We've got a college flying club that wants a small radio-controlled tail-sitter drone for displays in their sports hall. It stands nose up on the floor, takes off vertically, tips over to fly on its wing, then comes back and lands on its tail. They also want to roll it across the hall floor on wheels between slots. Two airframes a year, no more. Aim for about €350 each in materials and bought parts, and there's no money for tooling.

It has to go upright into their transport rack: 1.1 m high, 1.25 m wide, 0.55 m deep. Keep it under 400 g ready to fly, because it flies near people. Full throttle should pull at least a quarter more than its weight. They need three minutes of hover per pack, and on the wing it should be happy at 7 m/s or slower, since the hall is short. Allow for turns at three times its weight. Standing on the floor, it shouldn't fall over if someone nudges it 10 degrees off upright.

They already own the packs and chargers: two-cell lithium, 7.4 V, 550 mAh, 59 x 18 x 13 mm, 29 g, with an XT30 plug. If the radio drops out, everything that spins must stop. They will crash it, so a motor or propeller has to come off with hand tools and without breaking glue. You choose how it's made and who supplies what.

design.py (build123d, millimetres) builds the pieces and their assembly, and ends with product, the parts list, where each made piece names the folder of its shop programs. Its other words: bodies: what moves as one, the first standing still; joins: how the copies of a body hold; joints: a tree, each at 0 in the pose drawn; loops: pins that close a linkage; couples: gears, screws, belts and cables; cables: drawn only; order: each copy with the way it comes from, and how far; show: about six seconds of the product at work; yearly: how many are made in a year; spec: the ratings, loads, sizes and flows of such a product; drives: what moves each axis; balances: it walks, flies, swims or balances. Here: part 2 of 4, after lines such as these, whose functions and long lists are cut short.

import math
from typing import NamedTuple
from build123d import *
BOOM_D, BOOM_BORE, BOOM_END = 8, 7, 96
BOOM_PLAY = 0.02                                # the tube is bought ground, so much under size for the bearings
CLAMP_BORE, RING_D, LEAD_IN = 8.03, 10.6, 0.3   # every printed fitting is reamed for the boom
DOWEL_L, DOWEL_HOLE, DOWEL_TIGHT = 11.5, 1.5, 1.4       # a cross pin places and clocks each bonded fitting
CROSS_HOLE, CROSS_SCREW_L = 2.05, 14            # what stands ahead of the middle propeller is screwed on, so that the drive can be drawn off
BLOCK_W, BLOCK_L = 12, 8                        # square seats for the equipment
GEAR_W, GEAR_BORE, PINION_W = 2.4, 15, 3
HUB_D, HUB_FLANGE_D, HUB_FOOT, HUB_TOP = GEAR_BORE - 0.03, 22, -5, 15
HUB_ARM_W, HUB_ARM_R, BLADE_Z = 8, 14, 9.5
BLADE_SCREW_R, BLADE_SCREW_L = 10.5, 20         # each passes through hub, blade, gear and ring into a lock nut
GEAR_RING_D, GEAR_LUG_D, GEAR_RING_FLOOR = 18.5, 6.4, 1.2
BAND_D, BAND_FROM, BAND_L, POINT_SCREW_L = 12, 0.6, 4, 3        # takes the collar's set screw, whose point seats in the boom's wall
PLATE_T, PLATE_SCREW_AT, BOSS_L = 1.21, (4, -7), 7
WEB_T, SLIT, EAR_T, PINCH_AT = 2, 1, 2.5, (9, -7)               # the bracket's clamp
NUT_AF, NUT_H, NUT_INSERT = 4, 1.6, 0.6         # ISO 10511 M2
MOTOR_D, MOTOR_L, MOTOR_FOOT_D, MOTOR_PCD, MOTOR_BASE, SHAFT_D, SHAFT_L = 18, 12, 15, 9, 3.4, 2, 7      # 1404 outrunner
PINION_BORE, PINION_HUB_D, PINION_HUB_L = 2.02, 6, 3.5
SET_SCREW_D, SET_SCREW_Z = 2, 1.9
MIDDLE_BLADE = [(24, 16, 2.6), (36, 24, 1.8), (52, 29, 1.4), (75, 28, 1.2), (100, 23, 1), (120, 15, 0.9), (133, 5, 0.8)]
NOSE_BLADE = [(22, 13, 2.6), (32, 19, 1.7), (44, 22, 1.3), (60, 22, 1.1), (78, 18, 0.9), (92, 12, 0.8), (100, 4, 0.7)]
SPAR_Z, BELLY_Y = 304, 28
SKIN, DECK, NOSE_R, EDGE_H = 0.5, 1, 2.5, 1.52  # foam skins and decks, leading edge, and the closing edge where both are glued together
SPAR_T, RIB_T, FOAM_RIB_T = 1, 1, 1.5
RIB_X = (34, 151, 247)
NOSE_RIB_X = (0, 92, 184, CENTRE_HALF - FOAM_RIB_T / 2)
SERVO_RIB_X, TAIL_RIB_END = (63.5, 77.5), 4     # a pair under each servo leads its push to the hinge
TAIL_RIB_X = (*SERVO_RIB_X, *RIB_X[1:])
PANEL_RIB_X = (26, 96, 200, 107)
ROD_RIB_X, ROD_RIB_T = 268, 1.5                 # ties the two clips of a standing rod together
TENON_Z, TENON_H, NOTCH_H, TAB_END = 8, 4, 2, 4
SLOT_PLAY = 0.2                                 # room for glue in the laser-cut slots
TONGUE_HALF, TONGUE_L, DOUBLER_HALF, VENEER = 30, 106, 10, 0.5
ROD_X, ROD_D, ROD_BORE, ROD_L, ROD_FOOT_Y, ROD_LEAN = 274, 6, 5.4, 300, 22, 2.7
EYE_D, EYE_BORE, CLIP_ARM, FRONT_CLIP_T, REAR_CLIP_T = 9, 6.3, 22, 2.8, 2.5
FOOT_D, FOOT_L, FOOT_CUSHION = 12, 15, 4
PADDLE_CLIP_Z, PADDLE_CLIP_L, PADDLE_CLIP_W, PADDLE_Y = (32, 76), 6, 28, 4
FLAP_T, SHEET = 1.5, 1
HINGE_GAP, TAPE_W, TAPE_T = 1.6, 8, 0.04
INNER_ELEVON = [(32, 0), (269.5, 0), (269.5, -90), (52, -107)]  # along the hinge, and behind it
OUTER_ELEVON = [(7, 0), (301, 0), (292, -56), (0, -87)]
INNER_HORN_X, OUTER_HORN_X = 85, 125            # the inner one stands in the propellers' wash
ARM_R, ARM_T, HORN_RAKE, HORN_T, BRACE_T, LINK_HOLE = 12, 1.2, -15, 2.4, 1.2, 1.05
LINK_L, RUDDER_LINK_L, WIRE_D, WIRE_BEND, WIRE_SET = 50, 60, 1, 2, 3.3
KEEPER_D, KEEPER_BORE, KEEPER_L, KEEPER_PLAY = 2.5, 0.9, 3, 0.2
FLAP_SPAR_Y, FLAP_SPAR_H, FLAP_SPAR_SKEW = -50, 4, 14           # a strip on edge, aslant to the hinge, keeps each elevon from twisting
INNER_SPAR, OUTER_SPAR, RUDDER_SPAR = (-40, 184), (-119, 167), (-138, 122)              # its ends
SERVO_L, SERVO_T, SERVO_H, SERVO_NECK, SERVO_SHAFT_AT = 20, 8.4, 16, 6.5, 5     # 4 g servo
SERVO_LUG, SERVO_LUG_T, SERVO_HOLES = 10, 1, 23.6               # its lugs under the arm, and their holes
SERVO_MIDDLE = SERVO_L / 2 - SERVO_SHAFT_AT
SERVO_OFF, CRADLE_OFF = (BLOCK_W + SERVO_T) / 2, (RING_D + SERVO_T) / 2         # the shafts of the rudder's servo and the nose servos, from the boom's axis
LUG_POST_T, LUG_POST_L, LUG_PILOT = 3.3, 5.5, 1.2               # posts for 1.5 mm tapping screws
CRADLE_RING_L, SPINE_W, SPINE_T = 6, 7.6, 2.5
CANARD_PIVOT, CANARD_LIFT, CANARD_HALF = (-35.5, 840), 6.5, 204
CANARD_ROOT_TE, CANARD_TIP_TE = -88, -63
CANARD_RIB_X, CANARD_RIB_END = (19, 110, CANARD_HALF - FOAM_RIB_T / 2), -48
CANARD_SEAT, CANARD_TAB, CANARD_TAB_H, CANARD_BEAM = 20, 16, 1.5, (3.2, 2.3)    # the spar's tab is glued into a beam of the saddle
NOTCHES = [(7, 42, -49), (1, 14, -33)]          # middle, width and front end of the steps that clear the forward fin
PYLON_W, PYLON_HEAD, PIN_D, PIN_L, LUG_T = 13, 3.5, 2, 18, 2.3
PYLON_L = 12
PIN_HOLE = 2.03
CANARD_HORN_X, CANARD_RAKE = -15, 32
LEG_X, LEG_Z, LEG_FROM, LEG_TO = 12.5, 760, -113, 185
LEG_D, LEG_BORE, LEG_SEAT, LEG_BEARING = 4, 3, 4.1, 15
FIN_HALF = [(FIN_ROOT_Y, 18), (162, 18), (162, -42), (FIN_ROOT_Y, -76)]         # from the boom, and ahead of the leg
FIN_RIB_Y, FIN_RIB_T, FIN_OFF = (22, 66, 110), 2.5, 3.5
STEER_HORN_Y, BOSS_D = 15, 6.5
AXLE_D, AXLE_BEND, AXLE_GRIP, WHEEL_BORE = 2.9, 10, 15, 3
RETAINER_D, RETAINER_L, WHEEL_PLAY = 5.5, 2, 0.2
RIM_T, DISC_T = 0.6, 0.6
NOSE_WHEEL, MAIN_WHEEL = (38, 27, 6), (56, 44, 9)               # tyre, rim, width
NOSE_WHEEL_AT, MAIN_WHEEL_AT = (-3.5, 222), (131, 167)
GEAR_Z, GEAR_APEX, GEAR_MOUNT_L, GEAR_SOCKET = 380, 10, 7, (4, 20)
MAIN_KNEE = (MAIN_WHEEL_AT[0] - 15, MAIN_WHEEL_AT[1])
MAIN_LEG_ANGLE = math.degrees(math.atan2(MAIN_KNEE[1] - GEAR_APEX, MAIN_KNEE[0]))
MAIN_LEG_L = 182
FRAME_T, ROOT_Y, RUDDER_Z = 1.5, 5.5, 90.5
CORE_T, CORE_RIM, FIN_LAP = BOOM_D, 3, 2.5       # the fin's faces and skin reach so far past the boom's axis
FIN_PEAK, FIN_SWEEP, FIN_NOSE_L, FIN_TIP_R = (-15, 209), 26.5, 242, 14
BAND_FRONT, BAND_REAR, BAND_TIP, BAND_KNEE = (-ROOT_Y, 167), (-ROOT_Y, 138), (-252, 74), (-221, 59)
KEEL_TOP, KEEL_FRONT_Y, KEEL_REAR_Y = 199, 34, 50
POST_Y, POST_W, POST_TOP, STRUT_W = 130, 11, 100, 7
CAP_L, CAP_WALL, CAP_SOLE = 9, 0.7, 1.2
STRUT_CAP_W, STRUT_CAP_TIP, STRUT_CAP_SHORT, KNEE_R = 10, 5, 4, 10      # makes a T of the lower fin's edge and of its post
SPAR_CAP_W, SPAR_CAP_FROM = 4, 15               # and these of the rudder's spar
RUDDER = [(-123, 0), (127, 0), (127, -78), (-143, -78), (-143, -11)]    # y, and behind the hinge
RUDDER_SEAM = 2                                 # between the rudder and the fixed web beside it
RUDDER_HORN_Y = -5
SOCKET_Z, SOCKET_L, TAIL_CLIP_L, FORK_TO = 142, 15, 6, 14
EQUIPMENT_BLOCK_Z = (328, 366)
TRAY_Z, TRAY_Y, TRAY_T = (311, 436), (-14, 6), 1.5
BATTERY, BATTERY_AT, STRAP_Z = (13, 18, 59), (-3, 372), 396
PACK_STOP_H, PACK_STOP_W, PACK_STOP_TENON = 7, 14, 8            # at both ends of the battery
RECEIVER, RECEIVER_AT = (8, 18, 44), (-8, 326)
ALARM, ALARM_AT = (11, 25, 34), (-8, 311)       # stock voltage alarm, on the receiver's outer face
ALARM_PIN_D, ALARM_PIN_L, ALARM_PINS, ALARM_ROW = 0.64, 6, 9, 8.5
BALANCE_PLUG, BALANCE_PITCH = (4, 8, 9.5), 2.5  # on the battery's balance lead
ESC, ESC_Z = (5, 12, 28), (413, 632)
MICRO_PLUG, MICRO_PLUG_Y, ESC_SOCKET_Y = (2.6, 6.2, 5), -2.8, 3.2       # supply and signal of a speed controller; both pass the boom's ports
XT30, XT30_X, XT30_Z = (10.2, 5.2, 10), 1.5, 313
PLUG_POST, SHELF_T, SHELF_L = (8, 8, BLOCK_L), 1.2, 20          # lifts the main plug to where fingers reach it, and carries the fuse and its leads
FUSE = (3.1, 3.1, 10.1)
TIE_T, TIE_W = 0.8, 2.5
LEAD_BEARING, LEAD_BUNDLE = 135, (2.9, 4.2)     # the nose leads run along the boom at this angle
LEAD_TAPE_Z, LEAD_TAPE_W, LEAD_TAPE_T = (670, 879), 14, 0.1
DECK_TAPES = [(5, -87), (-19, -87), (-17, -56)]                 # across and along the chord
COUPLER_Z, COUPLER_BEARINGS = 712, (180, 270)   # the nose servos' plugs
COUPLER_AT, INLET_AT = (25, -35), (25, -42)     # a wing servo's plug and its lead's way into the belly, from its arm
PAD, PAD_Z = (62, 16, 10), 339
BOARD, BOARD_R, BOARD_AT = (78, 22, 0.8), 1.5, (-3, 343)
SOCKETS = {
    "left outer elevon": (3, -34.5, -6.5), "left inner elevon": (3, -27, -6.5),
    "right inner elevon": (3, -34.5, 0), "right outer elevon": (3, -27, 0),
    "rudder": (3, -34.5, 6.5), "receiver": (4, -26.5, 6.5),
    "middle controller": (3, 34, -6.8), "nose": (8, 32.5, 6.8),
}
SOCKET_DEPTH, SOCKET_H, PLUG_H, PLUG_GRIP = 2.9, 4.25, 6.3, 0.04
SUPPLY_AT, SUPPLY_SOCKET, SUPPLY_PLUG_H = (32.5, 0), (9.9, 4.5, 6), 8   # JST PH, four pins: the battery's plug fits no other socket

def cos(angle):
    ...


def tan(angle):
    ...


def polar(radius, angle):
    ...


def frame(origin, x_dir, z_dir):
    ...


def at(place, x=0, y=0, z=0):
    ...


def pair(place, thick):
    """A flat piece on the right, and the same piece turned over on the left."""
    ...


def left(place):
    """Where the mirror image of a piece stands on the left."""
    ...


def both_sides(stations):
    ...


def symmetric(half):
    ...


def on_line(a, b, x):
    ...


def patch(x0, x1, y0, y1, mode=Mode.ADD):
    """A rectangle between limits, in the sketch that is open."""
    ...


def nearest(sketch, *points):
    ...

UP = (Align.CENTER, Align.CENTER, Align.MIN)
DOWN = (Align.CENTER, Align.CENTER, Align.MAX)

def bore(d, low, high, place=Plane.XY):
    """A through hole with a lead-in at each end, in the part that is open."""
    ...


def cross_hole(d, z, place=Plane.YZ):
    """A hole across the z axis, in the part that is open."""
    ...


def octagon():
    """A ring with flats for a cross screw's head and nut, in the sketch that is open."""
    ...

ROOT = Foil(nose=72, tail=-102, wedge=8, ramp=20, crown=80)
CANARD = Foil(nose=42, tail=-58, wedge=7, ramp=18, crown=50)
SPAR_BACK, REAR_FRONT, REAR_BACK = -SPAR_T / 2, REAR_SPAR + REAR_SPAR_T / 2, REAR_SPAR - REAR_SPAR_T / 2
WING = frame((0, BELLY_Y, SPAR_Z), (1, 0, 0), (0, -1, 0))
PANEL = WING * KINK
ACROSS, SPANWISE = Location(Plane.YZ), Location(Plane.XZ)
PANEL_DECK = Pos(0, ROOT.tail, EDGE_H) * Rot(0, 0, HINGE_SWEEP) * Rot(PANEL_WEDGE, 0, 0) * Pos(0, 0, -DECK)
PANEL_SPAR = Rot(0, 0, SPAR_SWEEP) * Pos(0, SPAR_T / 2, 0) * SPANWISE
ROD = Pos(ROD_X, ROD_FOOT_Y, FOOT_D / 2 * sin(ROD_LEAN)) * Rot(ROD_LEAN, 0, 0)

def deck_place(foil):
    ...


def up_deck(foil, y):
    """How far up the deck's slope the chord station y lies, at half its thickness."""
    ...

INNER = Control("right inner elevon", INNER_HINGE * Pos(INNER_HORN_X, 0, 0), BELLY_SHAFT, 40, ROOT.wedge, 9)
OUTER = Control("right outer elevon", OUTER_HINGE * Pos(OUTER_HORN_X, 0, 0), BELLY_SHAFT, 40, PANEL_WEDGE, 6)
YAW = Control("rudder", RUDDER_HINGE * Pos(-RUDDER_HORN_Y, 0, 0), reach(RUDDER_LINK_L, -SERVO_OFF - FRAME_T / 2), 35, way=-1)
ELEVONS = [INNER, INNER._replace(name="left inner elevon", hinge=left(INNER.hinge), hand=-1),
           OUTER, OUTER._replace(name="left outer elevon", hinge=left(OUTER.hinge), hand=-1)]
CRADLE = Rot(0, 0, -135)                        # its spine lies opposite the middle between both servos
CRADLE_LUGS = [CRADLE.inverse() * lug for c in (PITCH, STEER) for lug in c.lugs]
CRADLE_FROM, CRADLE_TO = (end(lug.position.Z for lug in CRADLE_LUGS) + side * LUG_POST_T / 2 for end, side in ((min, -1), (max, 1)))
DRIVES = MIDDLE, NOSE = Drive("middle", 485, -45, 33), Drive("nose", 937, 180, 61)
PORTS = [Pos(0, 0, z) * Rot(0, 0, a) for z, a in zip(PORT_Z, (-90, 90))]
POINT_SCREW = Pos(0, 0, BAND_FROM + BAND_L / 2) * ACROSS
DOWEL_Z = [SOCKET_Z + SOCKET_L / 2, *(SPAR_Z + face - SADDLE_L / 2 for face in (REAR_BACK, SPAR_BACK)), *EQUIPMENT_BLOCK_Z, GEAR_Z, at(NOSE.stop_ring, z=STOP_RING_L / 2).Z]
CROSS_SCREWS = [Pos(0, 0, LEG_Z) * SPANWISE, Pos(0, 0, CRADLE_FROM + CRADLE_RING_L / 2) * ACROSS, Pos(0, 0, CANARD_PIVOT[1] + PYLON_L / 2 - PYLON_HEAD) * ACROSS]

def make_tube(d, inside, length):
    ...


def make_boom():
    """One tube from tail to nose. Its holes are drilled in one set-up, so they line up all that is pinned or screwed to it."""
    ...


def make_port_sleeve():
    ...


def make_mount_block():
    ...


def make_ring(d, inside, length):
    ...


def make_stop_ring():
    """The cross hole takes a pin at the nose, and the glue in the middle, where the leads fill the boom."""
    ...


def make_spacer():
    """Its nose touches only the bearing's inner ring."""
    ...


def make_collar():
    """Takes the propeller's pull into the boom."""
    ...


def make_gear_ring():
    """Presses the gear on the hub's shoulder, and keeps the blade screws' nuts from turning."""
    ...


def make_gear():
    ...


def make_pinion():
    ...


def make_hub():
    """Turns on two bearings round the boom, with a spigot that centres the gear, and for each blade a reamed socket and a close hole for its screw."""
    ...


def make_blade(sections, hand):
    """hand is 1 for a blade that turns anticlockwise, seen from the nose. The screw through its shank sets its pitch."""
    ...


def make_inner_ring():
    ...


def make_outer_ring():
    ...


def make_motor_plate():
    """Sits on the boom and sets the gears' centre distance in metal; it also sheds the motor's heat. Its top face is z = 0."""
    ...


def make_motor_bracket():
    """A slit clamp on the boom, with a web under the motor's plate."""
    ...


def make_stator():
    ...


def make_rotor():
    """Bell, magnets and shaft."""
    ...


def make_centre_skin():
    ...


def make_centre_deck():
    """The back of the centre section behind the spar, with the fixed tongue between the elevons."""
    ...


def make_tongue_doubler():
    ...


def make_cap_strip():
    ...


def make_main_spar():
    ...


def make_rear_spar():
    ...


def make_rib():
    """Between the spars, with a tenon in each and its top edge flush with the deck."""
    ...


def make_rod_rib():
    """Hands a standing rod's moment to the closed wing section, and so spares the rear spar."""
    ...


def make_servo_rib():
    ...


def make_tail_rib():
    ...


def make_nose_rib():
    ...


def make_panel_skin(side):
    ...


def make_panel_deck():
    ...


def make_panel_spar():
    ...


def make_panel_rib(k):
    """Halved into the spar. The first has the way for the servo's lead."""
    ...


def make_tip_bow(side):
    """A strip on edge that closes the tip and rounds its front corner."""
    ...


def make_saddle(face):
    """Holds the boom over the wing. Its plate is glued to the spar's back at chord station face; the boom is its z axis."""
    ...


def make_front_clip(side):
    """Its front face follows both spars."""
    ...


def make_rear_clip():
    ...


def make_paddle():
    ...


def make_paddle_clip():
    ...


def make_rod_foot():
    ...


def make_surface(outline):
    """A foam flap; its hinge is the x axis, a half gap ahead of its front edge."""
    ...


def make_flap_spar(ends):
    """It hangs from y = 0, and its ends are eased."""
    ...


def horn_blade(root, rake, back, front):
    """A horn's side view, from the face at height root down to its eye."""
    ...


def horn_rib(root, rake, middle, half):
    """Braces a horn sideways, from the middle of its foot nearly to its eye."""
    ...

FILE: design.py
def make_horn():
    """Glued under a flap, with a tail that reaches back to the flap's spar; the hinge is its x axis. The tail's vee fits a right and a left spar."""
    end = FLAP_SPAR_Y + RIB_T / 2 / cos(FLAP_SPAR_SKEW)
    with BuildPart() as horn:
        with BuildSketch(Plane.XY.offset(-FLAP_T)):
            with Locations((0, -9)):
                RectangleRounded(12, 15, 2)
        extrude(amount=-0.8)
        extrude(Plane.YZ * horn_blade(-FLAP_T, HORN_RAKE, -14, -2), amount=HORN_T / 2, both=True)
        extrude(horn_rib(-FLAP_T - 0.4, HORN_RAKE, -8, 5.5), amount=BRACE_T / 2, both=True)
        with BuildSketch(Plane.YZ):
            Polygon((end + 1, -FLAP_T), (end + 1, -FLAP_T - 3), (-8, -FLAP_T - 6), (-8, -FLAP_T), align=None)
        extrude(amount=BRACE_T / 2, both=True)
        with BuildSketch(Plane.XY.offset(-FLAP_T)):
            Polygon((0, end), *symmetric([(5, end + 5 * tan(FLAP_SPAR_SKEW)), (5, end + 2.5)]), align=None)
        extrude(amount=-3)
    return horn.part


def pushrod_path(length):
    """A staple: it is pushed into horn and servo arm from the side, and a keeper is pushed on each leg."""
    past = KEEPER_PLAY + KEEPER_L + 0.3
    return [(0, -HORN_T / 2 - past), (0, WIRE_SET), (length, WIRE_SET), (length, -ARM_T / 2 - past)]


def make_wire(path, d, bend):
    with BuildPart() as wire:
        with BuildLine():
            FilletPolyline(*path, radius=bend)
        with BuildSketch(Plane(path[0], z_dir=Vector(path[1]) - Vector(path[0]))):
            Circle(d / 2)
        sweep()
    return wire.part


def make_pushrod(length):
    return make_wire(pushrod_path(length), WIRE_D, WIRE_BEND)


def make_servo():
    """The shaft is the z axis, and the arm's middle plane z = 0."""
    with BuildPart() as case:
        with BuildSketch(Plane.XY.offset(-SERVO_NECK)):
            with Locations((0, SERVO_MIDDLE)):
                RectangleRounded(SERVO_T, SERVO_L, 0.8)
        extrude(amount=-SERVO_H)
        with BuildSketch(Plane.XY.offset(-SERVO_NECK)):
            Circle(SERVO_T / 2 - 0.2)
            with Locations((0, 5)):
                Circle(2.4)
        extrude(amount=3.8)
        with BuildSketch(Plane.XY.offset(-SERVO_LUG)):
            with Locations((0, SERVO_MIDDLE)):
                RectangleRounded(SERVO_T - 1, SERVO_L + 7, 1)
                with GridLocations(0, SERVO_HOLES, 1, 2):
                    Circle(0.8, mode=Mode.SUBTRACT)
        extrude(amount=SERVO_LUG_T)
        Hole(1.95, 8)
    return case.part


def make_servo_arm():
    with BuildPart() as arm:
        with BuildSketch():
            Polygon((0, -2.4), (ARM_R, -1.7), (ARM_R, 1.7), (0, 2.4), align=None)
            with Locations((ARM_R, 0)):
                Circle(1.7)
            with Locations((ARM_R, 0), (ARM_R - 3, 0), (ARM_R - 6, 0)):
                Circle(LINK_HOLE / 2, mode=Mode.SUBTRACT)
        extrude(amount=ARM_T / 2, both=True)
        with BuildSketch(Plane.XZ):
            Polygon((0, -7.8), (1.9, -7.8), (1.9, -2.5), (2.7, -2.5), (2.7, 0.6), (1.5, 0.6), (1.2, 1.2), (0, 1.2), align=None)
        revolve(axis=Axis.Z)
    return arm.part


def make_servo_cradle():
    """Three rings on a spine, with a post under each lug of the canard's servo and of the forward fin's."""
    heights = sorted(lug.position.Z for lug in CRADLE_LUGS)
    rings = [(CRADLE_FROM, CRADLE_FROM + CRADLE_RING_L), (heights[1] - LUG_POST_T / 2, heights[2] + LUG_POST_T / 2), (CRADLE_TO - LUG_POST_T, CRADLE_TO)]
    with BuildPart() as cradle:
        with BuildSketch(Plane.XY.offset(CRADLE_FROM)):
            octagon()
            patch(-SPINE_W / 2, SPINE_W / 2, -RING_D, SPINE_T - RING_D / 2, Mode.INTERSECT)
        extrude(amount=CRADLE_TO - CRADLE_FROM)
        for low, high in rings:
            with BuildSketch(Plane.XY.offset(low)):
                octagon()
            extrude(amount=high - low)
        for lug in CRADLE_LUGS:
            with BuildSketch(Plane(lug)):
                patch(-2.5, CRADLE_OFF, -LUG_POST_T / 2, LUG_POST_T / 2)
                Circle(LUG_PILOT / 2, mode=Mode.SUBTRACT)
            extrude(amount=-LUG_POST_L)
        bore(CLAMP_BORE, CRADLE_FROM, CRADLE_TO)
        with Locations(CRADLE.inverse() * CROSS_SCREWS[1]):
            Hole(CROSS_HOLE / 2, RING_D)
    return cradle.part


# ================================================================ canard
def canard_notch(station, mode=Mode.ADD):
    """The stepped notch in the trailing edge; station turns a chord station into the sheet's own."""
    for middle, width, depth in NOTCHES:
        patch(middle - width / 2, middle + width / 2, station(CANARD_ROOT_TE - 5), station(depth), mode)


def make_canard_skin():
    with BuildPart() as skin:
        extrude(Plane.YZ * CANARD.skin(), amount=CANARD_HALF, both=True)
        with BuildSketch():
            canard_notch(lambda y: y)
            Rectangle(2 * CANARD_TAB + SLOT_PLAY, SPAR_T + SLOT_PLAY)
        extrude(amount=SKIN, mode=Mode.SUBTRACT)
    return skin.part


def make_canard_deck():
    root, tip, front = (up_deck(CANARD, y) for y in (CANARD_ROOT_TE, CANARD_TIP_TE, SPAR_BACK - 0.07))
    with BuildPart() as deck:
        with BuildSketch():
            Polygon((0, root), *symmetric([(CANARD_HALF, tip), (CANARD_HALF, front)]), align=None)
            canard_notch(lambda y: up_deck(CANARD, y), Mode.SUBTRACT)
        extrude(amount=DECK)
    return deck.part


def make_canard_spar():
    """Stands on the skin, with a tab that reaches through it into the saddle. The ribs are halved in."""
    with BuildPart() as spar:
        with BuildSketch():
            patch(-CANARD_HALF, CANARD_HALF, SKIN, CANARD.top(0))
            patch(-CANARD_TAB, CANARD_TAB, -CANARD_TAB_H, SKIN)
            with Locations(*((x, SKIN) for x in both_sides(CANARD_RIB_X))):
                Rectangle(FOAM_RIB_T + SLOT_PLAY, 2 * NOTCH_H + SLOT_PLAY, mode=Mode.SUBTRACT)
        extrude(amount=SPAR_T)
    return spar.part


def make_canard_rib():
    with BuildPart() as rib:
        with BuildSketch():
            add(CANARD.rib(CANARD_RIB_END))
            patch(SPAR_BACK - SLOT_PLAY / 2, SPAR_T / 2 + SLOT_PLAY / 2, SKIN + NOTCH_H, 20, Mode.SUBTRACT)
        extrude(amount=FOAM_RIB_T)
    return rib.part


def make_canard_saddle():
    """Glued to the canard's spar, and under its two middle ribs: two lugs for the pin, which is its x axis, and the horn."""
    with BuildPart() as saddle:
        with BuildSketch(Plane.XY.offset(CANARD_LIFT)):
            with Locations((0, 1)):
                RectangleRounded(2 * CANARD_SEAT, 18, 1)
        extrude(amount=-0.8)
        with Locations((0, 0, CANARD_LIFT)):
            Box(2 * CANARD_SEAT, *CANARD_BEAM, align=DOWN)
        with BuildSketch(Plane.YZ.offset(PIN_L / 2), Plane.YZ.offset(LUG_T - PIN_L / 2)):
            Polygon((-7, CANARD_LIFT), (7, CANARD_LIFT), (3, 0), (-3, 0), align=None)
            Circle(3)
            Circle(PIN_HOLE / 2, mode=Mode.SUBTRACT)
        extrude(amount=-LUG_T)
        extrude(Plane.YZ.offset(CANARD_HORN_X) * horn_blade(CANARD_LIFT, CANARD_RAKE, -4, 10), amount=HORN_T / 2, both=True)
        extrude(Pos(CANARD_HORN_X, 0, 0) * horn_rib(CANARD_LIFT - 0.4, CANARD_RAKE, 3, 4.5), amount=BRACE_T, both=True)
        with BuildSketch(Plane.XY.offset(CANARD_LIFT)):         # beams from the horn to both lugs
            patch(CANARD_HORN_X, -PIN_L / 2, 1.5, 5)
            patch(CANARD_HORN_X, PIN_L / 2, 5, 8)
        extrude(amount=-CANARD_LIFT)
        with Locations((0, 0, CANARD_LIFT)):
            Box(2 * CANARD_TAB + SLOT_PLAY, SPAR_T + SLOT_PLAY, CANARD_TAB_H, align=DOWN, mode=Mode.SUBTRACT)
    return saddle.part


def make_pylon():
    """The boom is its z axis; the canard's pin passes through its head at z = 0."""
    head = CANARD_PIVOT[0]
    with BuildPart() as pylon:
        with BuildSketch(Plane.YZ):
            Polygon((0, -PYLON_HEAD), (0, 8), (head, PYLON_HEAD), (head, -PYLON_HEAD), align=None)
        extrude(amount=2, both=True)
        with BuildSketch(Plane.YZ):
            with Locations((head, 0)):
                RectangleRounded(2 * PYLON_HEAD, 2 * PYLON_HEAD, 2.5)
        extrude(amount=PYLON_W / 2, both=True)
        with BuildSketch(Plane.XY.offset(-PYLON_HEAD)):
            octagon()
        extrude(amount=PYLON_L)
        bore(CLAMP_BORE, -PYLON_HEAD, PYLON_L - PYLON_HEAD)
        cross_hole(CROSS_HOLE, PYLON_L / 2 - PYLON_HEAD)
        with Locations(Plane.YZ), Locations((head, 0)):
            Hole(PIN_HOLE / 2)
    return pylon.part


# ================================================================ nose leg, forward fin and wheels
def make_leg_block():
    """Screwed to the boom; the nose leg turns in its barrel."""
    with BuildPart() as block:
        with BuildSketch():
            octagon()
        extrude(amount=BLOCK_L / 2, both=True)
        with Locations((LEG_X / 2, 0, 0)):
            Box(LEG_X, 7, BLOCK_L)
        with BuildSketch(Plane.XZ):
            with Locations((LEG_X, 0)):
                RectangleRounded(BLOCK_L, BLOCK_L, 2)
        extrude(amount=LEG_BEARING / 2, both=True)
        bore(CLAMP_BORE, -BLOCK_L / 2, BLOCK_L / 2)
        cross_hole(CROSS_HOLE, 0, Plane.XZ)
        bore(LEG_SEAT, -LEG_BEARING / 2, LEG_BEARING / 2, Pos(LEG_X, 0, 0) * SPANWISE)
    return block.part


def make_steering_horn():
    """Its boss also holds the leg endwise against the block."""
    with BuildPart() as horn:
        with BuildSketch():
            Polygon((0, -3), (ARM_R, -2.2), (ARM_R, 2.2), (0, 3), align=None)
            with Locations((ARM_R, 0)):
                Circle(2.2)
                Circle(LINK_HOLE / 2, mode=Mode.SUBTRACT)
        extrude(amount=HORN_T / 2, both=True)
        with BuildSketch(Plane.XZ):
            Polygon((0, 0), (0, -7), (ARM_R - 1, 0), align=None)
        extrude(amount=BRACE_T / 2, both=True)
        with Locations((0, 0, HORN_T / 2)):
            Cylinder(BOSS_D / 2, STEER_HORN_Y + HORN_T / 2 - LEG_BEARING / 2 - 0.1, align=DOWN)
        Hole(LEG_SEAT / 2)
    return horn.part


def make_leg_collar():
    return make_ring(BOSS_D, LEG_SEAT, 4)


def make_fin_half():
    with BuildPart() as half:
        with BuildSketch() as outline:
            Polygon(*FIN_HALF, align=None)
            fillet(nearest(outline, FIN_HALF[1]), 4)
        extrude(amount=FLAP_T)
    return half.part


def make_fin_rib():
    with BuildPart() as rib:
        with BuildSketch():
            Polygon((-19, -FIN_OFF), (13, -FIN_OFF), (13, 1 - FIN_OFF), (2, 2), (-2, 2), (-19, 1 - FIN_OFF), align=None)
            Circle(BOSS_D / 2)
            Circle(LEG_SEAT / 2, mode=Mode.SUBTRACT)
        extrude(amount=FIN_RIB_T)
    return rib.part


def axle_end(wheel):
    return wheel[2] / 2 + WHEEL_PLAY + RETAINER_L + 0.5


MAIN_LEG_END = Vector(0, GEAR_APEX) + polar(GEAR_SOCKET[0] + MAIN_LEG_L, MAIN_LEG_ANGLE)
NOSE_AXLE = [(LEG_X, LEG_TO - AXLE_GRIP), (LEG_X, NOSE_WHEEL_AT[1]), (NOSE_WHEEL_AT[0] - axle_end(NOSE_WHEEL), NOSE_WHEEL_AT[1])]
MAIN_AXLE = [tuple(MAIN_LEG_END - polar(AXLE_GRIP, MAIN_LEG_ANGLE))[:2], MAIN_KNEE, (MAIN_WHEEL_AT[0] + axle_end(MAIN_WHEEL), MAIN_WHEEL_AT[1])]


def make_axle(path):
    return make_wire(path, AXLE_D, AXLE_BEND)


def make_retainer():
    return make_ring(RETAINER_D, WHEEL_BORE, RETAINER_L)


def make_wheel(size):
    _, rim, width = size
    with BuildPart() as wheel:
        with BuildSketch(Plane.XZ):
            Polygon((0, 0), (rim / 2, 0), (rim / 2, width - 1), (rim / 2 - RIM_T, width - 1), (rim / 2 - RIM_T, DISC_T), (RETAINER_D / 2, DISC_T),
                    (RETAINER_D / 2, width), (0, width), align=None)
        revolve(axis=Axis.Z)
        with BuildSketch():
            with PolarLocations(rim / 4, 6):
                Rectangle(rim / 2 - 1, RIM_T)
        extrude(amount=width / 2)
        Hole(WHEEL_BORE / 2)
    return wheel.part


def make_tyre(size):
    d, rim, width = size
    with BuildPart() as tyre:
        with BuildSketch(Plane.XZ) as section:
            patch(rim / 2, d / 2, 0, width)
            fillet(section.vertices().group_by(Axis.X)[-1], 0.45 * width)
        revolve(axis=Axis.Z)
    return tyre.part


def make_gear_mount():
    """Bonded on the boom, with a socket for each main leg."""
    angles = (MAIN_LEG_ANGLE, 180 - MAIN_LEG_ANGLE)
    with BuildPart() as mount:
        with BuildSketch():
            RectangleRounded(BLOCK_W, BLOCK_W, 2)
            patch(-4, 4, 0, GEAR_APEX + 3)
            for angle in angles:
                with Locations(Pos(0, GEAR_APEX) * Rot(0, 0, angle)):
                    Rectangle(GEAR_SOCKET[1], GEAR_MOUNT_L, align=(Align.MIN, Align.CENTER))
        extrude(amount=GEAR_MOUNT_L / 2, both=True)
        bore(CLAMP_BORE, -GEAR_MOUNT_L / 2, GEAR_MOUNT_L / 2)
        cross_hole(DOWEL_HOLE, 0)
        with Locations(*(Plane(Vector(0, GEAR_APEX) + polar(GEAR_SOCKET[0], a), z_dir=polar(1, a)) for a in angles)):
            Cylinder(LEG_SEAT / 2, GEAR_SOCKET[1], align=UP, mode=Mode.SUBTRACT)
    return mount.part


# ================================================================ tail; its flat pieces are drawn in (y, z)
SPAR_FOOT = RUDDER_Z + HINGE_GAP / 2
FIN_NOSE = Pos(*FIN_PEAK) * Rot(0, 0, FIN_SWEEP)        # x runs up the leading edge, -y into the fin
STRUT = ((KEEL_FRONT_Y, KEEL_TOP), (POST_Y + POST_W, POST_TOP))


def meet(a, b, c, d):
    """Where the lines a-b and c-d cross."""
    a, b, c, d = map(Vector, (a, b, c, d))
    return tuple(a + (b - a) * ((c - a).cross(d - c).Z / (b - a).cross(d - c).Z))[:2]


def lowered(line, by):
    return [(y, z - by) for y, z in line]


def on_nose(x, y):
    return tuple(at(FIN_NOSE, x, y))[:2]


def on_band_rear(z):
    return meet(BAND_REAR, BAND_KNEE, (0, z), (1, z))


FIN_ROOT = meet(FIN_PEAK, on_nose(0, -1), BAND_FRONT, BAND_REAR)
BAND_LAP = on_line(BAND_FRONT, BAND_TIP, FIN_LAP)
STRUT_INSIDE = lowered(STRUT, STRUT_W * math.dist(*STRUT) / (STRUT[1][0] - STRUT[0][0]))
KEEL_EDGE = (STRUT[0], (KEEL_REAR_Y, BOOM_END))
KNEE_TURN = math.degrees(math.atan2(STRUT[1][0] - STRUT[0][0], STRUT[0][1] - STRUT[1][1]))
KNEE = Vector(STRUT[1]) - (KNEE_R, KNEE_R * tan(KNEE_TURN / 2))         # the middle of the bend from strut to post
LOWER_WINDOW = [KEEL_EDGE[1], (POST_Y, BOOM_END), on_line(*STRUT_INSIDE, POST_Y), meet(*STRUT_INSIDE, *KEEL_EDGE)]


def make_tail_frame():
    """Keel, lower fin's edge, lower post and the rudder's spar, in one piece."""
    with BuildPart() as tail:
        with BuildSketch() as outline:
            Polygon((ROOT_Y, BOOM_END), on_band_rear(BOOM_END), on_band_rear(SPAR_FOOT + 1.5), (on_band_rear(SPAR_FOOT + 1.5)[0], SPAR_FOOT),
                    (POST_Y, SPAR_FOOT), (POST_Y, CAP_SOLE), (POST_Y + POST_W, CAP_SOLE), STRUT[1], STRUT[0], (ROOT_Y, KEEL_TOP), align=None)
            fillet(nearest(outline, STRUT[1]), KNEE_R)
            Polygon(*LOWER_WINDOW, align=None, mode=Mode.SUBTRACT)
        extrude(amount=FRAME_T)
    return tail.part


def make_strut_cap():
    """A strip that is bent over the lower fin's edge and down the post to its foot, so that neither can fold sideways."""
    middle, onward = KNEE_R + RIB_T / 2, polar(math.dist(*STRUT) - KNEE_R * tan(KNEE_TURN / 2) - STRUT_CAP_SHORT, 90 + KNEE_TURN)
    with BuildPart() as cap:
        with BuildSketch():
            with BuildLine():
                knee = CenterArc(KNEE, middle, 0, KNEE_TURN)
                Line((KNEE.X + middle, CAP_L), knee @ 0)
                Line(knee @ 1, knee @ 1 + onward)
            trace(line_width=RIB_T)
        extrude(amount=STRUT_CAP_W / 2, both=True)
        with BuildSketch(Plane.YZ):
            for side in (-1, 1):
                Polygon((CAP_L, side * STRUT_CAP_TIP / 2), (KNEE.Y - 5, side * STRUT_CAP_W / 2), (CAP_L, side * STRUT_CAP_W / 2), align=None)
        extrude(amount=2 * POST_Y, dir=(1, 0, 0), mode=Mode.SUBTRACT)
    return cap.part


def make_spar_cap():
    with BuildPart() as cap:
        with BuildSketch():
            patch(SPAR_CAP_FROM, POST_Y + POST_W - 0.2, 0, SPAR_CAP_W)
        extrude(amount=RIB_T)
    return cap.part


def make_fin_web():
    """The fixed panel between the rudder and the upper post."""
    seam, foot = RUDDER[3][0] - RUDDER_SEAM, RUDDER_Z + RUDDER[3][1]
    with BuildPart() as web:
        with BuildSketch():
            Polygon((seam, foot), on_line(BAND_REAR, BAND_KNEE, seam), BAND_KNEE, (BAND_KNEE[0], foot), align=None)
        extrude(amount=SHEET)
    return web.part


def make_lower_web():
    with BuildPart() as web:
        with BuildSketch():
            Polygon(*LOWER_WINDOW, align=None)
        extrude(amount=SHEET)
    return web.part


def make_upper_web():
    with BuildPart() as web:
        with BuildSketch():
            Polygon((-ROOT_Y, BOOM_END), BAND_REAR, on_band_rear(BOOM_END), align=None)
        extrude(amount=SHEET)
    return web.part


def make_fin_core():
    """The upper fin's skeleton. The faces close its rear window into a box spar, and the nose skin covers its front."""
    tip, knee = BAND_TIP[0], BAND_KNEE[0]
    corner = on_line(FIN_PEAK, on_nose(-1, 0), tip)
    front, rear = lowered((BAND_FRONT, BAND_TIP), CORE_RIM), lowered((BAND_REAR, BAND_KNEE), -CORE_RIM)
    ledge, clear = lowered((BAND_FRONT, BAND_TIP), -CORE_RIM), -CORE_T / 2 - SKIN - 0.2
    with BuildPart() as core:
        with BuildSketch() as outline:
            Polygon(FIN_ROOT, BAND_REAR, BAND_KNEE, (knee, CAP_SOLE), (tip, CAP_SOLE), corner, on_nose(-FIN_NOSE_L, 0), on_nose(-FIN_NOSE_L, clear),
                    on_nose(4 - FIN_NOSE_L, clear), meet(on_nose(4 - FIN_NOSE_L, 0), on_nose(4 - FIN_NOSE_L, -1), *ledge), on_line(*ledge, -ROOT_Y - 4),
                    meet(on_nose(-4, 0), on_nose(-4, -1), (-ROOT_Y - 4, 0), (-ROOT_Y - 4, 1)), on_nose(-4, clear), on_nose(0, clear), align=None)
            fillet(nearest(outline, corner), FIN_TIP_R)
            Polygon(front[0], on_line(*front, tip + CORE_RIM), (tip + CORE_RIM, CAP_L + CORE_RIM), (knee - CORE_RIM, CAP_L + CORE_RIM),
                    on_line(*rear, knee - CORE_RIM), rear[0], align=None, mode=Mode.SUBTRACT)
        extrude(amount=CORE_T)
    return core.part


def make_fin_face():
    with BuildPart() as face:
        with BuildSketch():
            Polygon(BAND_LAP, (FIN_LAP, SOCKET_Z + SOCKET_L + 0.5), (-ROOT_Y, SOCKET_Z + SOCKET_L + 0.5), BAND_REAR, BAND_KNEE, (BAND_KNEE[0], CAP_L),
                    (BAND_TIP[0], CAP_L), BAND_TIP, align=None)
        extrude(amount=VENEER)
    return face.part


def make_fin_nose():
    """A sheet folded round into the upper fin's leading edge, which is its x axis."""
    def local(point):
        return tuple(at(FIN_NOSE.inverse(), *point))[:2]

    heel = meet(on_nose(-FIN_NOSE_L, 0), on_nose(-FIN_NOSE_L, -1), BAND_FRONT, BAND_TIP)
    with BuildPart() as nose:
        with BuildSketch(Plane.YZ):
            with Locations((-CORE_T / 2 - SKIN - 30, 0)):
                SlotCenterToCenter(60, CORE_T + 2 * SKIN)
                SlotCenterToCenter(60, CORE_T, mode=Mode.SUBTRACT)
        extrude(amount=FIN_NOSE_L + 1, both=True)
        with BuildSketch():
            Polygon((0, 1), (0, -CORE_T / 2 - SKIN), local((FIN_LAP, KEEL_TOP)), local(BAND_LAP), local(heel), (-FIN_NOSE_L, 1), align=None)
        extrude(amount=CORE_T, both=True, mode=Mode.INTERSECT)
    return nose.part


def keel_fork():
    """A ring on the boom with two cheeks for the keel."""
    with BuildSketch() as fork:
        Circle(RING_D / 2)
        patch(-2, 2, 0, FORK_TO)
        patch(-(FRAME_T + SLOT_PLAY) / 2, (FRAME_T + SLOT_PLAY) / 2, ROOT_Y, FORK_TO, Mode.SUBTRACT)
    return fork.sketch


def make_tail_clip():
    with BuildPart() as clip:
        extrude(keel_fork(), amount=TAIL_CLIP_L, dir=(0, 0, 1))
        bore(CLAMP_BORE, 0, TAIL_CLIP_L)
    return clip.part


def make_fin_socket():
    """Carries the upper fin's box spar, the keel and the rudder servo."""
    with BuildPart() as socket:
        with BuildSketch():
            add(keel_fork())
            patch(-CORE_T / 2, CORE_T / 2, -18, 0)
            patch(1 - CORE_T / 2, CORE_T / 2 - 1, -17, -6, Mode.SUBTRACT)
            patch(1, BLOCK_W / 2, -2, FORK_TO)
            patch(2, BLOCK_W / 2 - 1, 6, FORK_TO - 1, Mode.SUBTRACT)
        extrude(amount=SOCKET_L)
        bore(CLAMP_BORE, 0, SOCKET_L)
        cross_hole(DOWEL_HOLE, SOCKET_L / 2)
    return socket.part


def make_fin_foot(width, thick):
    with BuildPart() as foot:
        with BuildSketch():
            RectangleRounded(thick + 0.2 + 2 * CAP_WALL, width + 0.2 + 2 * CAP_WALL, 1)
        extrude(amount=CAP_L)
        chamfer(foot.edges().group_by(Axis.Z)[0], 0.5)
        with Locations((0, 0, CAP_SOLE)):
            Box(thick + 0.2, width + 0.2, CAP_L, align=UP, mode=Mode.SUBTRACT)
    return foot.part


def make_upper_foot():
    return make_fin_foot(BAND_KNEE[0] - BAND_TIP[0], CORE_T)


def make_lower_foot():
    return make_fin_foot(POST_W, FRAME_T)


# ================================================================ equipment
PACK_STOPS = [(sum(TRAY_Y) / 2, BATTERY_AT[1] + BATTERY[2] / 2 + side * (BATTERY[2] + TRAY_T + SLOT_PLAY) / 2) for side in (-1, 1)]
FUSE_X, FUSE_SINK = 2.5, (XT30[1] - FUSE[1]) / 2        # the fuse stands on the main plug's plus pin


def make_tray():
    with BuildPart() as tray:
        with BuildSketch():
            with Locations((sum(TRAY_Y) / 2, sum(TRAY_Z) / 2)):
                RectangleRounded(TRAY_Y[1] - TRAY_Y[0], TRAY_Z[1] - TRAY_Z[0], 3)
            with Locations((sum(TRAY_Y) / 2, sum(EQUIPMENT_BLOCK_Z) / 2)):
                SlotOverall(28, 12, rotation=90, mode=Mode.SUBTRACT)
            with Locations((sum(TRAY_Y) / 2, STRAP_Z + 10)):
                SlotOverall(38, 11, rotation=90, mode=Mode.SUBTRACT)
            with Locations(*PACK_STOPS):
                Rectangle(PACK_STOP_TENON + SLOT_PLAY, TRAY_T + SLOT_PLAY, mode=Mode.SUBTRACT)
        extrude(amount=TRAY_T)
    return tray.part


def make_battery_stop():
    with BuildPart() as stop:
        with BuildSketch() as outline:
            patch(-PACK_STOP_H, 0, -PACK_STOP_W / 2, PACK_STOP_W / 2)
            fillet(outline.vertices().group_by(Axis.X)[0], 2)
            patch(0, TRAY_T, -PACK_STOP_TENON / 2, PACK_STOP_TENON / 2)
        extrude(amount=TRAY_T)
    return stop.part


def make_board_pad():
    """Keeps the propellers' shake from the gyro."""
    with BuildPart() as pad:
        with BuildSketch():
            RectangleRounded(PAD[0], PAD[1], 2)
            with Locations((sum(EQUIPMENT_BLOCK_Z) / 2 - PAD_Z, 0)):
                SlotOverall(28, PAD[1] / 2, mode=Mode.SUBTRACT)
        extrude(amount=PAD[2])
    return pad.part


def make_board():
    with BuildPart() as board:
        with BuildSketch():
            RectangleRounded(BOARD[0], BOARD[1], BOARD_R)
        extrude(amount=BOARD[2])
    return board.part


def make_socket(pins):
    with BuildPart() as socket:
        Box(pins + 2, SOCKET_DEPTH, SOCKET_H, align=UP)
        with Locations((0, 0.2, 1.3)):          # off centre, which keys the plug
            Box(pins + 1, 1.9, SOCKET_H, align=UP, mode=Mode.SUBTRACT)
    return socket.part


def make_plug(pins):
    with BuildPart() as plug:
        with Locations((0, 0.2, 1.3)):
            Box(pins + 1 + PLUG_GRIP, 1.9, SOCKET_H - 1.3, align=UP)
        with Locations((0, 0, SOCKET_H)):
            Box(pins + 2, SOCKET_DEPTH, PLUG_H - SOCKET_H, align=UP)
    return plug.part


def make_supply_socket():
    with BuildPart() as socket:
        Box(*SUPPLY_SOCKET, align=UP)
        with Locations((0, 0.1, 1.5)):          # off centre, which keys the plug
            Box(SUPPLY_SOCKET[0] - 1, SUPPLY_SOCKET[1] - 1.2, SUPPLY_SOCKET[2], align=UP, mode=Mode.SUBTRACT)
    return socket.part


def make_supply_plug():
    with BuildPart() as plug:
        with Locations((0, 0.1, 1.5)):
            Box(SUPPLY_SOCKET[0] - 1 + PLUG_GRIP, SUPPLY_SOCKET[1] - 1.2, SUPPLY_SOCKET[2] - 1.5, align=UP)
        with Locations((0, 0, SUPPLY_SOCKET[2])):
            Box(*SUPPLY_SOCKET[:2], SUPPLY_PLUG_H - SUPPLY_SOCKET[2], align=UP)
    return plug.part


def make_micro_plug(male):
    """The two halves meet at z = 0. One pin is thicker, which keys them."""
    with BuildPart() as plug:
        with BuildSketch():
            RectangleRounded(*MICRO_PLUG[:2], 0.6)
        extrude(amount=MICRO_PLUG[2] if male else -MICRO_PLUG[2])
        for y, d in ((-1.4, 1.4), (1.4, 1.1)):
            with Locations((0, y)):
                Cylinder((d + PLUG_GRIP * male) / 2, 4, align=DOWN, mode=Mode.ADD if male else Mode.SUBTRACT)
    return plug.part


def make_pack(size, radius):
    """A unit in heat-shrink sleeve, standing on z = 0 with its back on x = 0."""
    with BuildPart() as pack:
        Box(*size, align=(Align.MIN, Align.CENTER, Align.MIN))
        fillet(pack.edges(), radius)
    return pack.part


def make_receiver():
    with BuildPart() as receiver:
        add(make_pack(RECEIVER, 1))
        with Locations((RECEIVER[0] / 2, 0, 1)):
            Box(RECEIVER[0] - 2, RECEIVER[1] - 3, 12, align=DOWN)       # pin header with its plug
    return receiver.part


def make_alarm():
    """Its row of pins points at the battery."""
    with BuildPart() as alarm:
        add(make_pack(ALARM, 1))
        with Locations((ALARM_ROW, 0, ALARM[2])), GridLocations(0, BALANCE_PITCH, 1, ALARM_PINS):
            Cylinder((ALARM_PIN_D + PLUG_GRIP) / 2, ALARM_PIN_L, align=UP)
    return alarm.part


def make_balance_plug():
    with BuildPart() as plug:
        Box(*BALANCE_PLUG, align=UP)
        with GridLocations(0, BALANCE_PITCH, 1, 3):
            Cylinder(ALARM_PIN_D / 2, ALARM_PIN_L, align=UP, mode=Mode.SUBTRACT)
    return plug.part

def make_strap():
    with BuildPart() as strap:
        with BuildSketch():
            RectangleRounded(BATTERY[0] + TRAY_T + 1, TRAY_Y[1] - TRAY_Y[0] + 1, 0.6)
            Rectangle(BATTERY[0] + TRAY_T, TRAY_Y[1] - TRAY_Y[0], mode=Mode.SUBTRACT)
        extrude(amount=10)
    return strap.part


def round_boom(*loads):
    """What a tie or a tape goes round: the boom, and each (angle, depth, width) that lies on it."""
    with BuildSketch() as bundle:
        Circle(BOOM_D / 2)
        for angle, depth, width in loads:
            with Locations(Rot(0, 0, angle)):
                patch(BOOM_D / 2, BOOM_D / 2 + depth, -width / 2, width / 2)
        make_hull()
    return bundle.sketch


def make_cable_tie(bundle):
    """Its head lies on the +x side."""
    outer = bundle.bounding_box().max.X
    with BuildPart() as tie:
        with BuildSketch():
            add(bundle)
            offset(amount=TIE_T)
            patch(outer, outer + 4, -2, 2)
            add(bundle, mode=Mode.SUBTRACT)
        extrude(amount=TIE_W)
    return tie.part


def make_lead_tie():
    """Round the plugs of both nose servos and the nose motor's leads."""
    return make_cable_tie(round_boom(*((a - COUPLER_BEARINGS[0], SOCKET_DEPTH, 5) for a in COUPLER_BEARINGS), (LEAD_BEARING - COUPLER_BEARINGS[0], *LEAD_BUNDLE)))


def make_fuse_tie():
    """Round the plug post's shelf and the leads behind the fuse, so that none pulls on its cap."""
    with BuildSketch() as bundle:
        patch(-SHELF_T, XT30[1], -PLUG_POST[0] / 2, PLUG_POST[0] / 2)
    return make_cable_tie(bundle.sketch)


def make_lead_tape():
    bundle = round_boom((LEAD_BEARING, *LEAD_BUNDLE))
    with BuildPart() as tape:
        with BuildSketch():
            add(bundle)
            offset(amount=LEAD_TAPE_T)
            add(bundle, mode=Mode.SUBTRACT)
        extrude(amount=LEAD_TAPE_W)
    return tape.part


def make_deck_tape():
    """Holds a lead down on the wing's back."""
    under = symmetric([(9, 0), (2.5, 0), (1, 1.6)])
    with BuildPart() as tape:
        with BuildSketch(Plane.XZ):
            Polygon(*under, *((x, z + LEAD_TAPE_T) for x, z in reversed(under)), align=None)
        extrude(amount=LEAD_TAPE_W / 2 - 1, both=True)
    return tape.part


def make_plug_post():
    """Its shelf runs on past the main plug, with a bed for the fuse."""
    half, face = PLUG_POST[0] / 2, -PLUG_POST[1] / 2
    bed_from = XT30_Z + 2 * XT30[2] - EQUIPMENT_BLOCK_Z[0] + 0.2
    with BuildPart() as post:
        with BuildSketch():
            Rectangle(*PLUG_POST[:2])
            offset(amount=-SHELF_T, mode=Mode.SUBTRACT)
        extrude(amount=PLUG_POST[2] / 2, both=True)
        with BuildSketch():
            patch(-half, half, face, face + SHELF_T)
        extrude(amount=PLUG_POST[2] / 2 + SHELF_L)
        with BuildSketch(Plane.YZ.offset(half)):
            Polygon((face, bed_from), (face - FUSE_SINK, bed_from + 1.5), (face - FUSE_SINK, bed_from + FUSE[2]), (face, bed_from + FUSE[2]), align=None)
        extrude(amount=-half)
    return post.part


def make_fuse():
    with BuildPart() as fuse:
        Box(*FUSE, align=UP)
    return fuse.part


def make_xt30(male):
    """The two halves meet at z = 0. As on every XT30, plus lies at the square end (+x) and minus at the chamfered one."""
    with BuildPart() as plug:
        with BuildSketch() as outline:
            Rectangle(*XT30[:2])
            chamfer(outline.vertices().group_by(Axis.X)[0], 1.3)
        extrude(amount=XT30[2] if male else -XT30[2])
        with BuildSketch():
            SlotOverall(8.2, 3.4 if male else 3.4 + PLUG_GRIP)
        extrude(amount=5, mode=Mode.SUBTRACT if male else Mode.ADD)
    return plug.part


# ================================================================ fasteners
def make_screw(d, length, head_d, head_h):
    with BuildPart() as screw:
        Cylinder(head_d / 2, head_h, align=UP)
        chamfer(screw.edges().group_by(Axis.Z)[-1], 0.2)
        Cylinder(d / 2, length, align=DOWN)
        with BuildSketch(Plane.XY.offset(head_h)):
            RegularPolygon(0.75, 6, major_radius=False)
        extrude(amount=-1, mode=Mode.SUBTRACT)
    return screw.part


def make_set_screw(length, point=0.25):
    with BuildPart() as screw:
        Cylinder(SET_SCREW_D / 2, length, align=DOWN)
        chamfer(screw.edges().group_by(Axis.Z)[0], point)
        with BuildSketch():
            RegularPolygon(0.45, 6, major_radius=False)
        extrude(amount=-0.8, mode=Mode.SUBTRACT)
    return screw.part


def make_nut():
    with BuildPart() as nut:
        with BuildSketch():
            RegularPolygon(NUT_AF / 2, 6, major_radius=False)
        extrude(amount=NUT_H)
        Cylinder(NUT_AF / 2 - 0.1, NUT_H + NUT_INSERT, align=UP)
        Hole(1)
    return nut.part


def make_pin(d, length):
    with BuildPart() as pin:
        Cylinder(d / 2, length, align=UP)
        chamfer(pin.edges().filter_by(GeomType.CIRCLE), 0.2)
    return pin.part


# ================================================================ places
def side_view(x):
    return frame((x, 0, 0), (0, 1, 0), (1, 0, 0))


def on_axle(x, y, z, way):
    return frame((x, y, z), (0, 1, 0), (way, 0, 0))


def flap(control, horn_x):
    return control.surface * Pos(-horn_x, 0, -FLAP_T)


ON_EDGE = Pos(0, RIB_T / 2, 0) * SPANWISE
ASLANT = Pos(0, FLAP_SPAR_Y, -FLAP_T) * Rot(0, 0, FLAP_SPAR_SKEW) * ON_EDGE
RUDDER_FLAP = YAW.surface * Pos(RUDDER_HORN_Y, 0, 0) * Rot(0, 180, 0)


def socket_places(pins):
    return [CONTROLLER * Pos(x, y, BOARD[2]) for n, x, y in SOCKETS.values() if n == pins]


RODS = [ROD, left(ROD)]
MAIN_GEAR = [Pos(0, 0, GEAR_Z), Pos(0, 0, GEAR_Z) * Rot(0, 180, 0)]
WHEELS = [("nose wheel", on_axle(*NOSE_WHEEL_AT, LEG_Z, 1), NOSE_WHEEL[2]),
          ("right wheel", on_axle(*MAIN_WHEEL_AT, GEAR_Z, 1), MAIN_WHEEL[2]),
          ("left wheel", on_axle(-MAIN_WHEEL_AT[0], MAIN_WHEEL_AT[1], GEAR_Z, -1), MAIN_WHEEL[2])]
WHEEL_PLACES = [place * Pos(0, 0, -width / 2) for _, place, width in WHEELS]
ALONG_LEG = frame((LEG_X, 0, LEG_Z), (0, 0, 1), (0, 1, 0))
TRAY_X = -BLOCK_W / 2 - TRAY_T
ALARM_PLACE = Pos(TRAY_X - RECEIVER[0] - ALARM[0], *ALARM_AT)
BALANCE_PLACE = ALARM_PLACE * Pos(ALARM_ROW, 3 * BALANCE_PITCH, ALARM[2])       # two cells take the three pins at the row's end
ESCS = [Pos(0, 0, ESC_Z[0]), Pos(0, 0, ESC_Z[1]) * Rot(0, 0, 90)]
CONTROLLER = frame((BLOCK_W / 2 + PAD[2], *BOARD_AT), (0, 0, 1), (1, 0, 0))
MAIN_PLUG = Pos(XT30_X, -(BLOCK_W + XT30[1]) / 2 - PLUG_POST[1], XT30_Z + XT30[2])
FUSE_PLACE = MAIN_PLUG * Pos(FUSE_X, 0, XT30[2])
POST_PLACE = Pos((BLOCK_W - PLUG_POST[0]) / 2, -(BLOCK_W + PLUG_POST[1]) / 2, EQUIPMENT_BLOCK_Z[0])
SUPPLY = CONTROLLER * Pos(*SUPPLY_AT, BOARD[2])
ESC_PLUGS = [place * Pos((BOOM_D + ESC[0]) / 2, MICRO_PLUG_Y, -MICRO_PLUG[2]) for place in ESCS]
# In-line plugs: the four wing servos, the canard's and the forward fin's servo, the middle and the nose speed controller.
COUPLERS = [*(c.servo * Pos(-c.hand * (SERVO_T - SOCKET_DEPTH) / 2, *COUPLER_AT) * Rot(0, 0, 90) for c in ELEVONS),
            *(Rot(0, 0, a) * Pos(BOOM_D / 2 + SOCKET_DEPTH / 2, 0, COUPLER_Z) * Rot(0, 0, 90) for a in COUPLER_BEARINGS),
            *(place * Pos((BOOM_D + ESC[0]) / 2, ESC_SOCKET_Y, 0) * Rot(180, 0, 90) for place in ESCS)]
ON_DECK = [WING * deck_place(ROOT) * Pos(x, up_deck(ROOT, y), DECK) for x, y in DECK_TAPES]
POINT_SCREW_OUT = (BOOM_D - BOOM_PLAY) / 2 - 0.5 + POINT_SCREW_L        # its cone sits half a millimetre deep in the boom's hole

if __name__ == "__main__":
    rib, nose_rib, retainer, hub, rear_clip = make_rib(), make_nose_rib(), make_retainer(), make_hub(), make_rear_clip()
    gear, pinion, bracket, stator, rotor = make_gear(), make_pinion(), make_motor_bracket(), make_stator(), make_rotor()
    plate, nut, dowel, tail_rib, servo_rib = make_motor_plate(), make_nut(), make_pin(DOWEL_HOLE - BOOM_PLAY, DOWEL_L), make_tail_rib(), make_servo_rib()
    servo, servo_arm, horn, pushrod, fin_rib = make_servo(), make_servo_arm(), make_horn(), make_pushrod(LINK_L), make_fin_rib()
    assembly = Compound(children=[
        # boom
        Pos(0, 0, 0) * make_boom(),  # Boom-1
        PORTS[0] * make_port_sleeve(),  # Port sleeve-1
        *[Pos(0, 0, z) * make_mount_block() for z in EQUIPMENT_BLOCK_Z],  # Mount block
        *[Pos(-DOWEL_L / 2, 0, z) * ACROSS * dowel for z in DOWEL_Z],  # Cross pin
        *[place * Pos(0, 0, RING_D / 2) * make_screw(2, CROSS_SCREW_L, 3.8, 2) for place in CROSS_SCREWS],  # Cross screw
        *[place * Rot(180, 0, 0) * Pos(0, 0, RING_D / 2) * nut for place in CROSS_SCREWS],  # Cross nut
        # propeller drives: the middle one first, then the nose
        MIDDLE.stop_ring * make_stop_ring(),  # Middle stop ring-1
        NOSE.stop_ring * make_stop_ring(),  # Nose stop ring-1
        *[d.bracket * bracket for d in DRIVES],  # Motor bracket
        *[d.bracket * Pos(PINCH_AT[0], WEB_T / 2 + SLIT + EAR_T, PINCH_AT[1]) * Rot(-90, 0, 0) * make_screw(2, 8, 3.8, 2) for d in DRIVES],  # Clamp screw
        *[d.bracket * Pos(PINCH_AT[0], -WEB_T / 2, PINCH_AT[1]) * Rot(90, 0, 0) * Rot(0, 0, 90) * nut for d in DRIVES],  # Clamp nut
        *[d.bracket * plate for d in DRIVES],  # Motor plate
        *[d.bracket * Pos(*PLATE_SCREW_AT, 0) * make_screw(2.2, 6.5, 4.2, 1.8) for d in DRIVES],  # Plate screw
        MIDDLE.motor * stator,  # Middle motor stator-1
        NOSE.motor * stator,  # Nose motor stator-1
        MIDDLE.motor * rotor,  # Middle motor rotor-1
        NOSE.motor * rotor,  # Nose motor rotor-1
        *[d.motor * Pos(0, y, -PLATE_T) * Rot(180, 0, 0) * make_screw(2, 4, 3.8, 2) for d in DRIVES for y in both_sides([MOTOR_PCD / 2])],  # Motor screw
        *[d.pinion * pinion for d in DRIVES],  # Pinion
        *[d.pinion * Pos(PINION_HUB_D / 2, 0, SET_SCREW_Z) * ACROSS * make_set_screw((PINION_HUB_D - SHAFT_D) / 2) for d in DRIVES],  # Set screw
        *[d.bracket * make_spacer() for d in DRIVES],  # Spacer
        *[place * make_inner_ring() for d in DRIVES for place in d.bearings],  # Bearing inner ring
        *[place * make_outer_ring() for d in DRIVES for place in d.bearings],  # Bearing outer ring
        MIDDLE.hub * hub,  # Middle hub-1
        NOSE.hub * hub,  # Nose hub-1
        *[d.hub * Pos(0, 0, -GEAR_W / 2) * gear for d in DRIVES],  # Gear
        MIDDLE.hub * Pos(0, 0, HUB_FOOT) * make_gear_ring(),  # Middle gear ring-1
        NOSE.hub * Pos(0, 0, HUB_FOOT) * make_gear_ring(),  # Nose gear ring-1
        *[place * make_blade(MIDDLE_BLADE, -1) for place in MIDDLE.blades],  # Middle blade
        *[place * make_blade(NOSE_BLADE, 1) for place in NOSE.blades],  # Nose blade
        *[place * Pos(BLADE_SCREW_R, 0, HUB_TOP - BLADE_Z) * make_screw(2, BLADE_SCREW_L, 3.8, 2) for d in DRIVES for place in d.blades],  # Blade screw
        *[place * Pos(BLADE_SCREW_R, 0, -BLADE_Z - GEAR_W / 2 - GEAR_RING_FLOOR) * Rot(180, 0, 90) * nut for d in DRIVES for place in d.blades],  # Blade nut
        *[d.collar * make_collar() for d in DRIVES],  # Collar
        *[d.collar * POINT_SCREW * Pos(0, 0, POINT_SCREW_OUT) * make_set_screw(POINT_SCREW_L, 0.75) for d in DRIVES],  # Collar screw
        # wing: right before left
        WING * make_centre_skin(),  # Centre skin-1
        WING * deck_place(ROOT) * make_centre_deck(),  # Centre deck-1
        WING * deck_place(ROOT) * Pos(0, 0, DECK) * make_tongue_doubler(),  # Tongue doubler-1
        *[place * make_cap_strip() for place in pair(WING * deck_place(ROOT) * Pos(0, 0, DECK), VENEER)],  # Cap strip
        WING * Pos(0, SPAR_T / 2, 0) * SPANWISE * make_main_spar(),  # Main spar-1
        WING * Pos(0, REAR_FRONT, 0) * SPANWISE * make_rear_spar(),  # Rear spar-1
        *[WING * Pos(x - RIB_T / 2, 0, 0) * ACROSS * rib for x in both_sides(RIB_X)],  # Rib
        *[WING * Pos(x - FOAM_RIB_T / 2, 0, 0) * ACROSS * nose_rib for x in both_sides(NOSE_RIB_X)],  # Nose rib
        *[WING * Pos(x - FOAM_RIB_T / 2, 0, 0) * ACROSS * servo_rib for x in both_sides(SERVO_RIB_X)],  # Servo rib
        *[WING * Pos(x - FOAM_RIB_T / 2, 0, 0) * ACROSS * tail_rib for x in both_sides(TAIL_RIB_X)],  # Tail rib
        *[WING * Pos(x - ROD_RIB_T / 2, 0, 0) * ACROSS * make_rod_rib() for x in (ROD_RIB_X, -ROD_RIB_X)],  # Rod rib
        Pos(0, 0, SPAR_Z + SPAR_BACK) * make_saddle(SPAR_BACK),  # Front saddle-1
        Pos(0, 0, SPAR_Z + REAR_BACK) * make_saddle(REAR_BACK),  # Rear saddle-1
        PANEL * make_panel_skin(1),  # Right panel skin-1
        left(PANEL) * make_panel_skin(-1),  # Left panel skin-1
        *[place * make_panel_deck() for place in pair(PANEL * PANEL_DECK, DECK)],  # Panel deck
        *[place * make_panel_spar() for place in pair(PANEL * PANEL_SPAR, SPAR_T)],  # Panel spar
        *[place * make_panel_rib(0) for place in pair(PANEL * Pos(PANEL_RIB_X[0] - FOAM_RIB_T / 2, 0, 0) * ACROSS, FOAM_RIB_T)],  # Inner panel rib
        *[place * make_panel_rib(1) for place in pair(PANEL * Pos(PANEL_RIB_X[1] - FOAM_RIB_T / 2, 0, 0) * ACROSS, FOAM_RIB_T)],  # Middle panel rib
        *[place * make_panel_rib(2) for place in pair(PANEL * Pos(PANEL_RIB_X[2] - FOAM_RIB_T / 2, 0, 0) * ACROSS, FOAM_RIB_T)],  # Outer panel rib
        *[place * make_panel_rib(3) for place in pair(PANEL * Pos(PANEL_RIB_X[3] - FOAM_RIB_T / 2, 0, 0) * ACROSS, FOAM_RIB_T)],  # Servo panel rib
        PANEL * make_tip_bow(1),  # Right tip bow-1
        left(PANEL) * make_tip_bow(-1),  # Left tip bow-1
        WING * Pos(ROD_X, 0, 0) * make_front_clip(1),  # Right front clip-1
        WING * Pos(-ROD_X, 0, 0) * make_front_clip(-1),  # Left front clip-1
        *[place * rear_clip for place in pair(WING * Pos(ROD_X, REAR_FRONT + REAR_CLIP_T, 0) * SPANWISE, REAR_CLIP_T)],  # Rear clip
        *[place * Pos(0, 0, FOOT_CUSHION) * make_tube(ROD_D, ROD_BORE, ROD_L) for place in RODS],  # Standing rod
        *[place * make_rod_foot() for place in RODS],  # Rod foot
        *[place * Pos(0, 0, z) * make_paddle_clip() for place in RODS for z in PADDLE_CLIP_Z],  # Paddle clip
        *[place * Pos(0, PADDLE_Y + SHEET, 0) * SPANWISE * make_paddle() for place in RODS],  # Paddle
        # control surfaces, in the order of CONTROLS
        *[place * make_surface(INNER_ELEVON) for place in pair(flap(INNER, INNER_HORN_X), FLAP_T)],  # Inner elevon
        *[place * make_surface(OUTER_ELEVON) for place in pair(flap(OUTER, OUTER_HORN_X), FLAP_T)],  # Outer elevon
        RUDDER_FLAP * make_surface(RUDDER),  # Rudder-1
        *[place * make_flap_spar(INNER_SPAR) for place in pair(INNER.surface * ASLANT, RIB_T)],  # Inner elevon spar
        *[place * make_flap_spar(OUTER_SPAR) for place in pair(OUTER.surface * ASLANT, RIB_T)],  # Outer elevon spar
        RUDDER_FLAP * Pos(0, FLAP_SPAR_Y, 0) * ON_EDGE * make_flap_spar(RUDDER_SPAR),  # Rudder spar-1
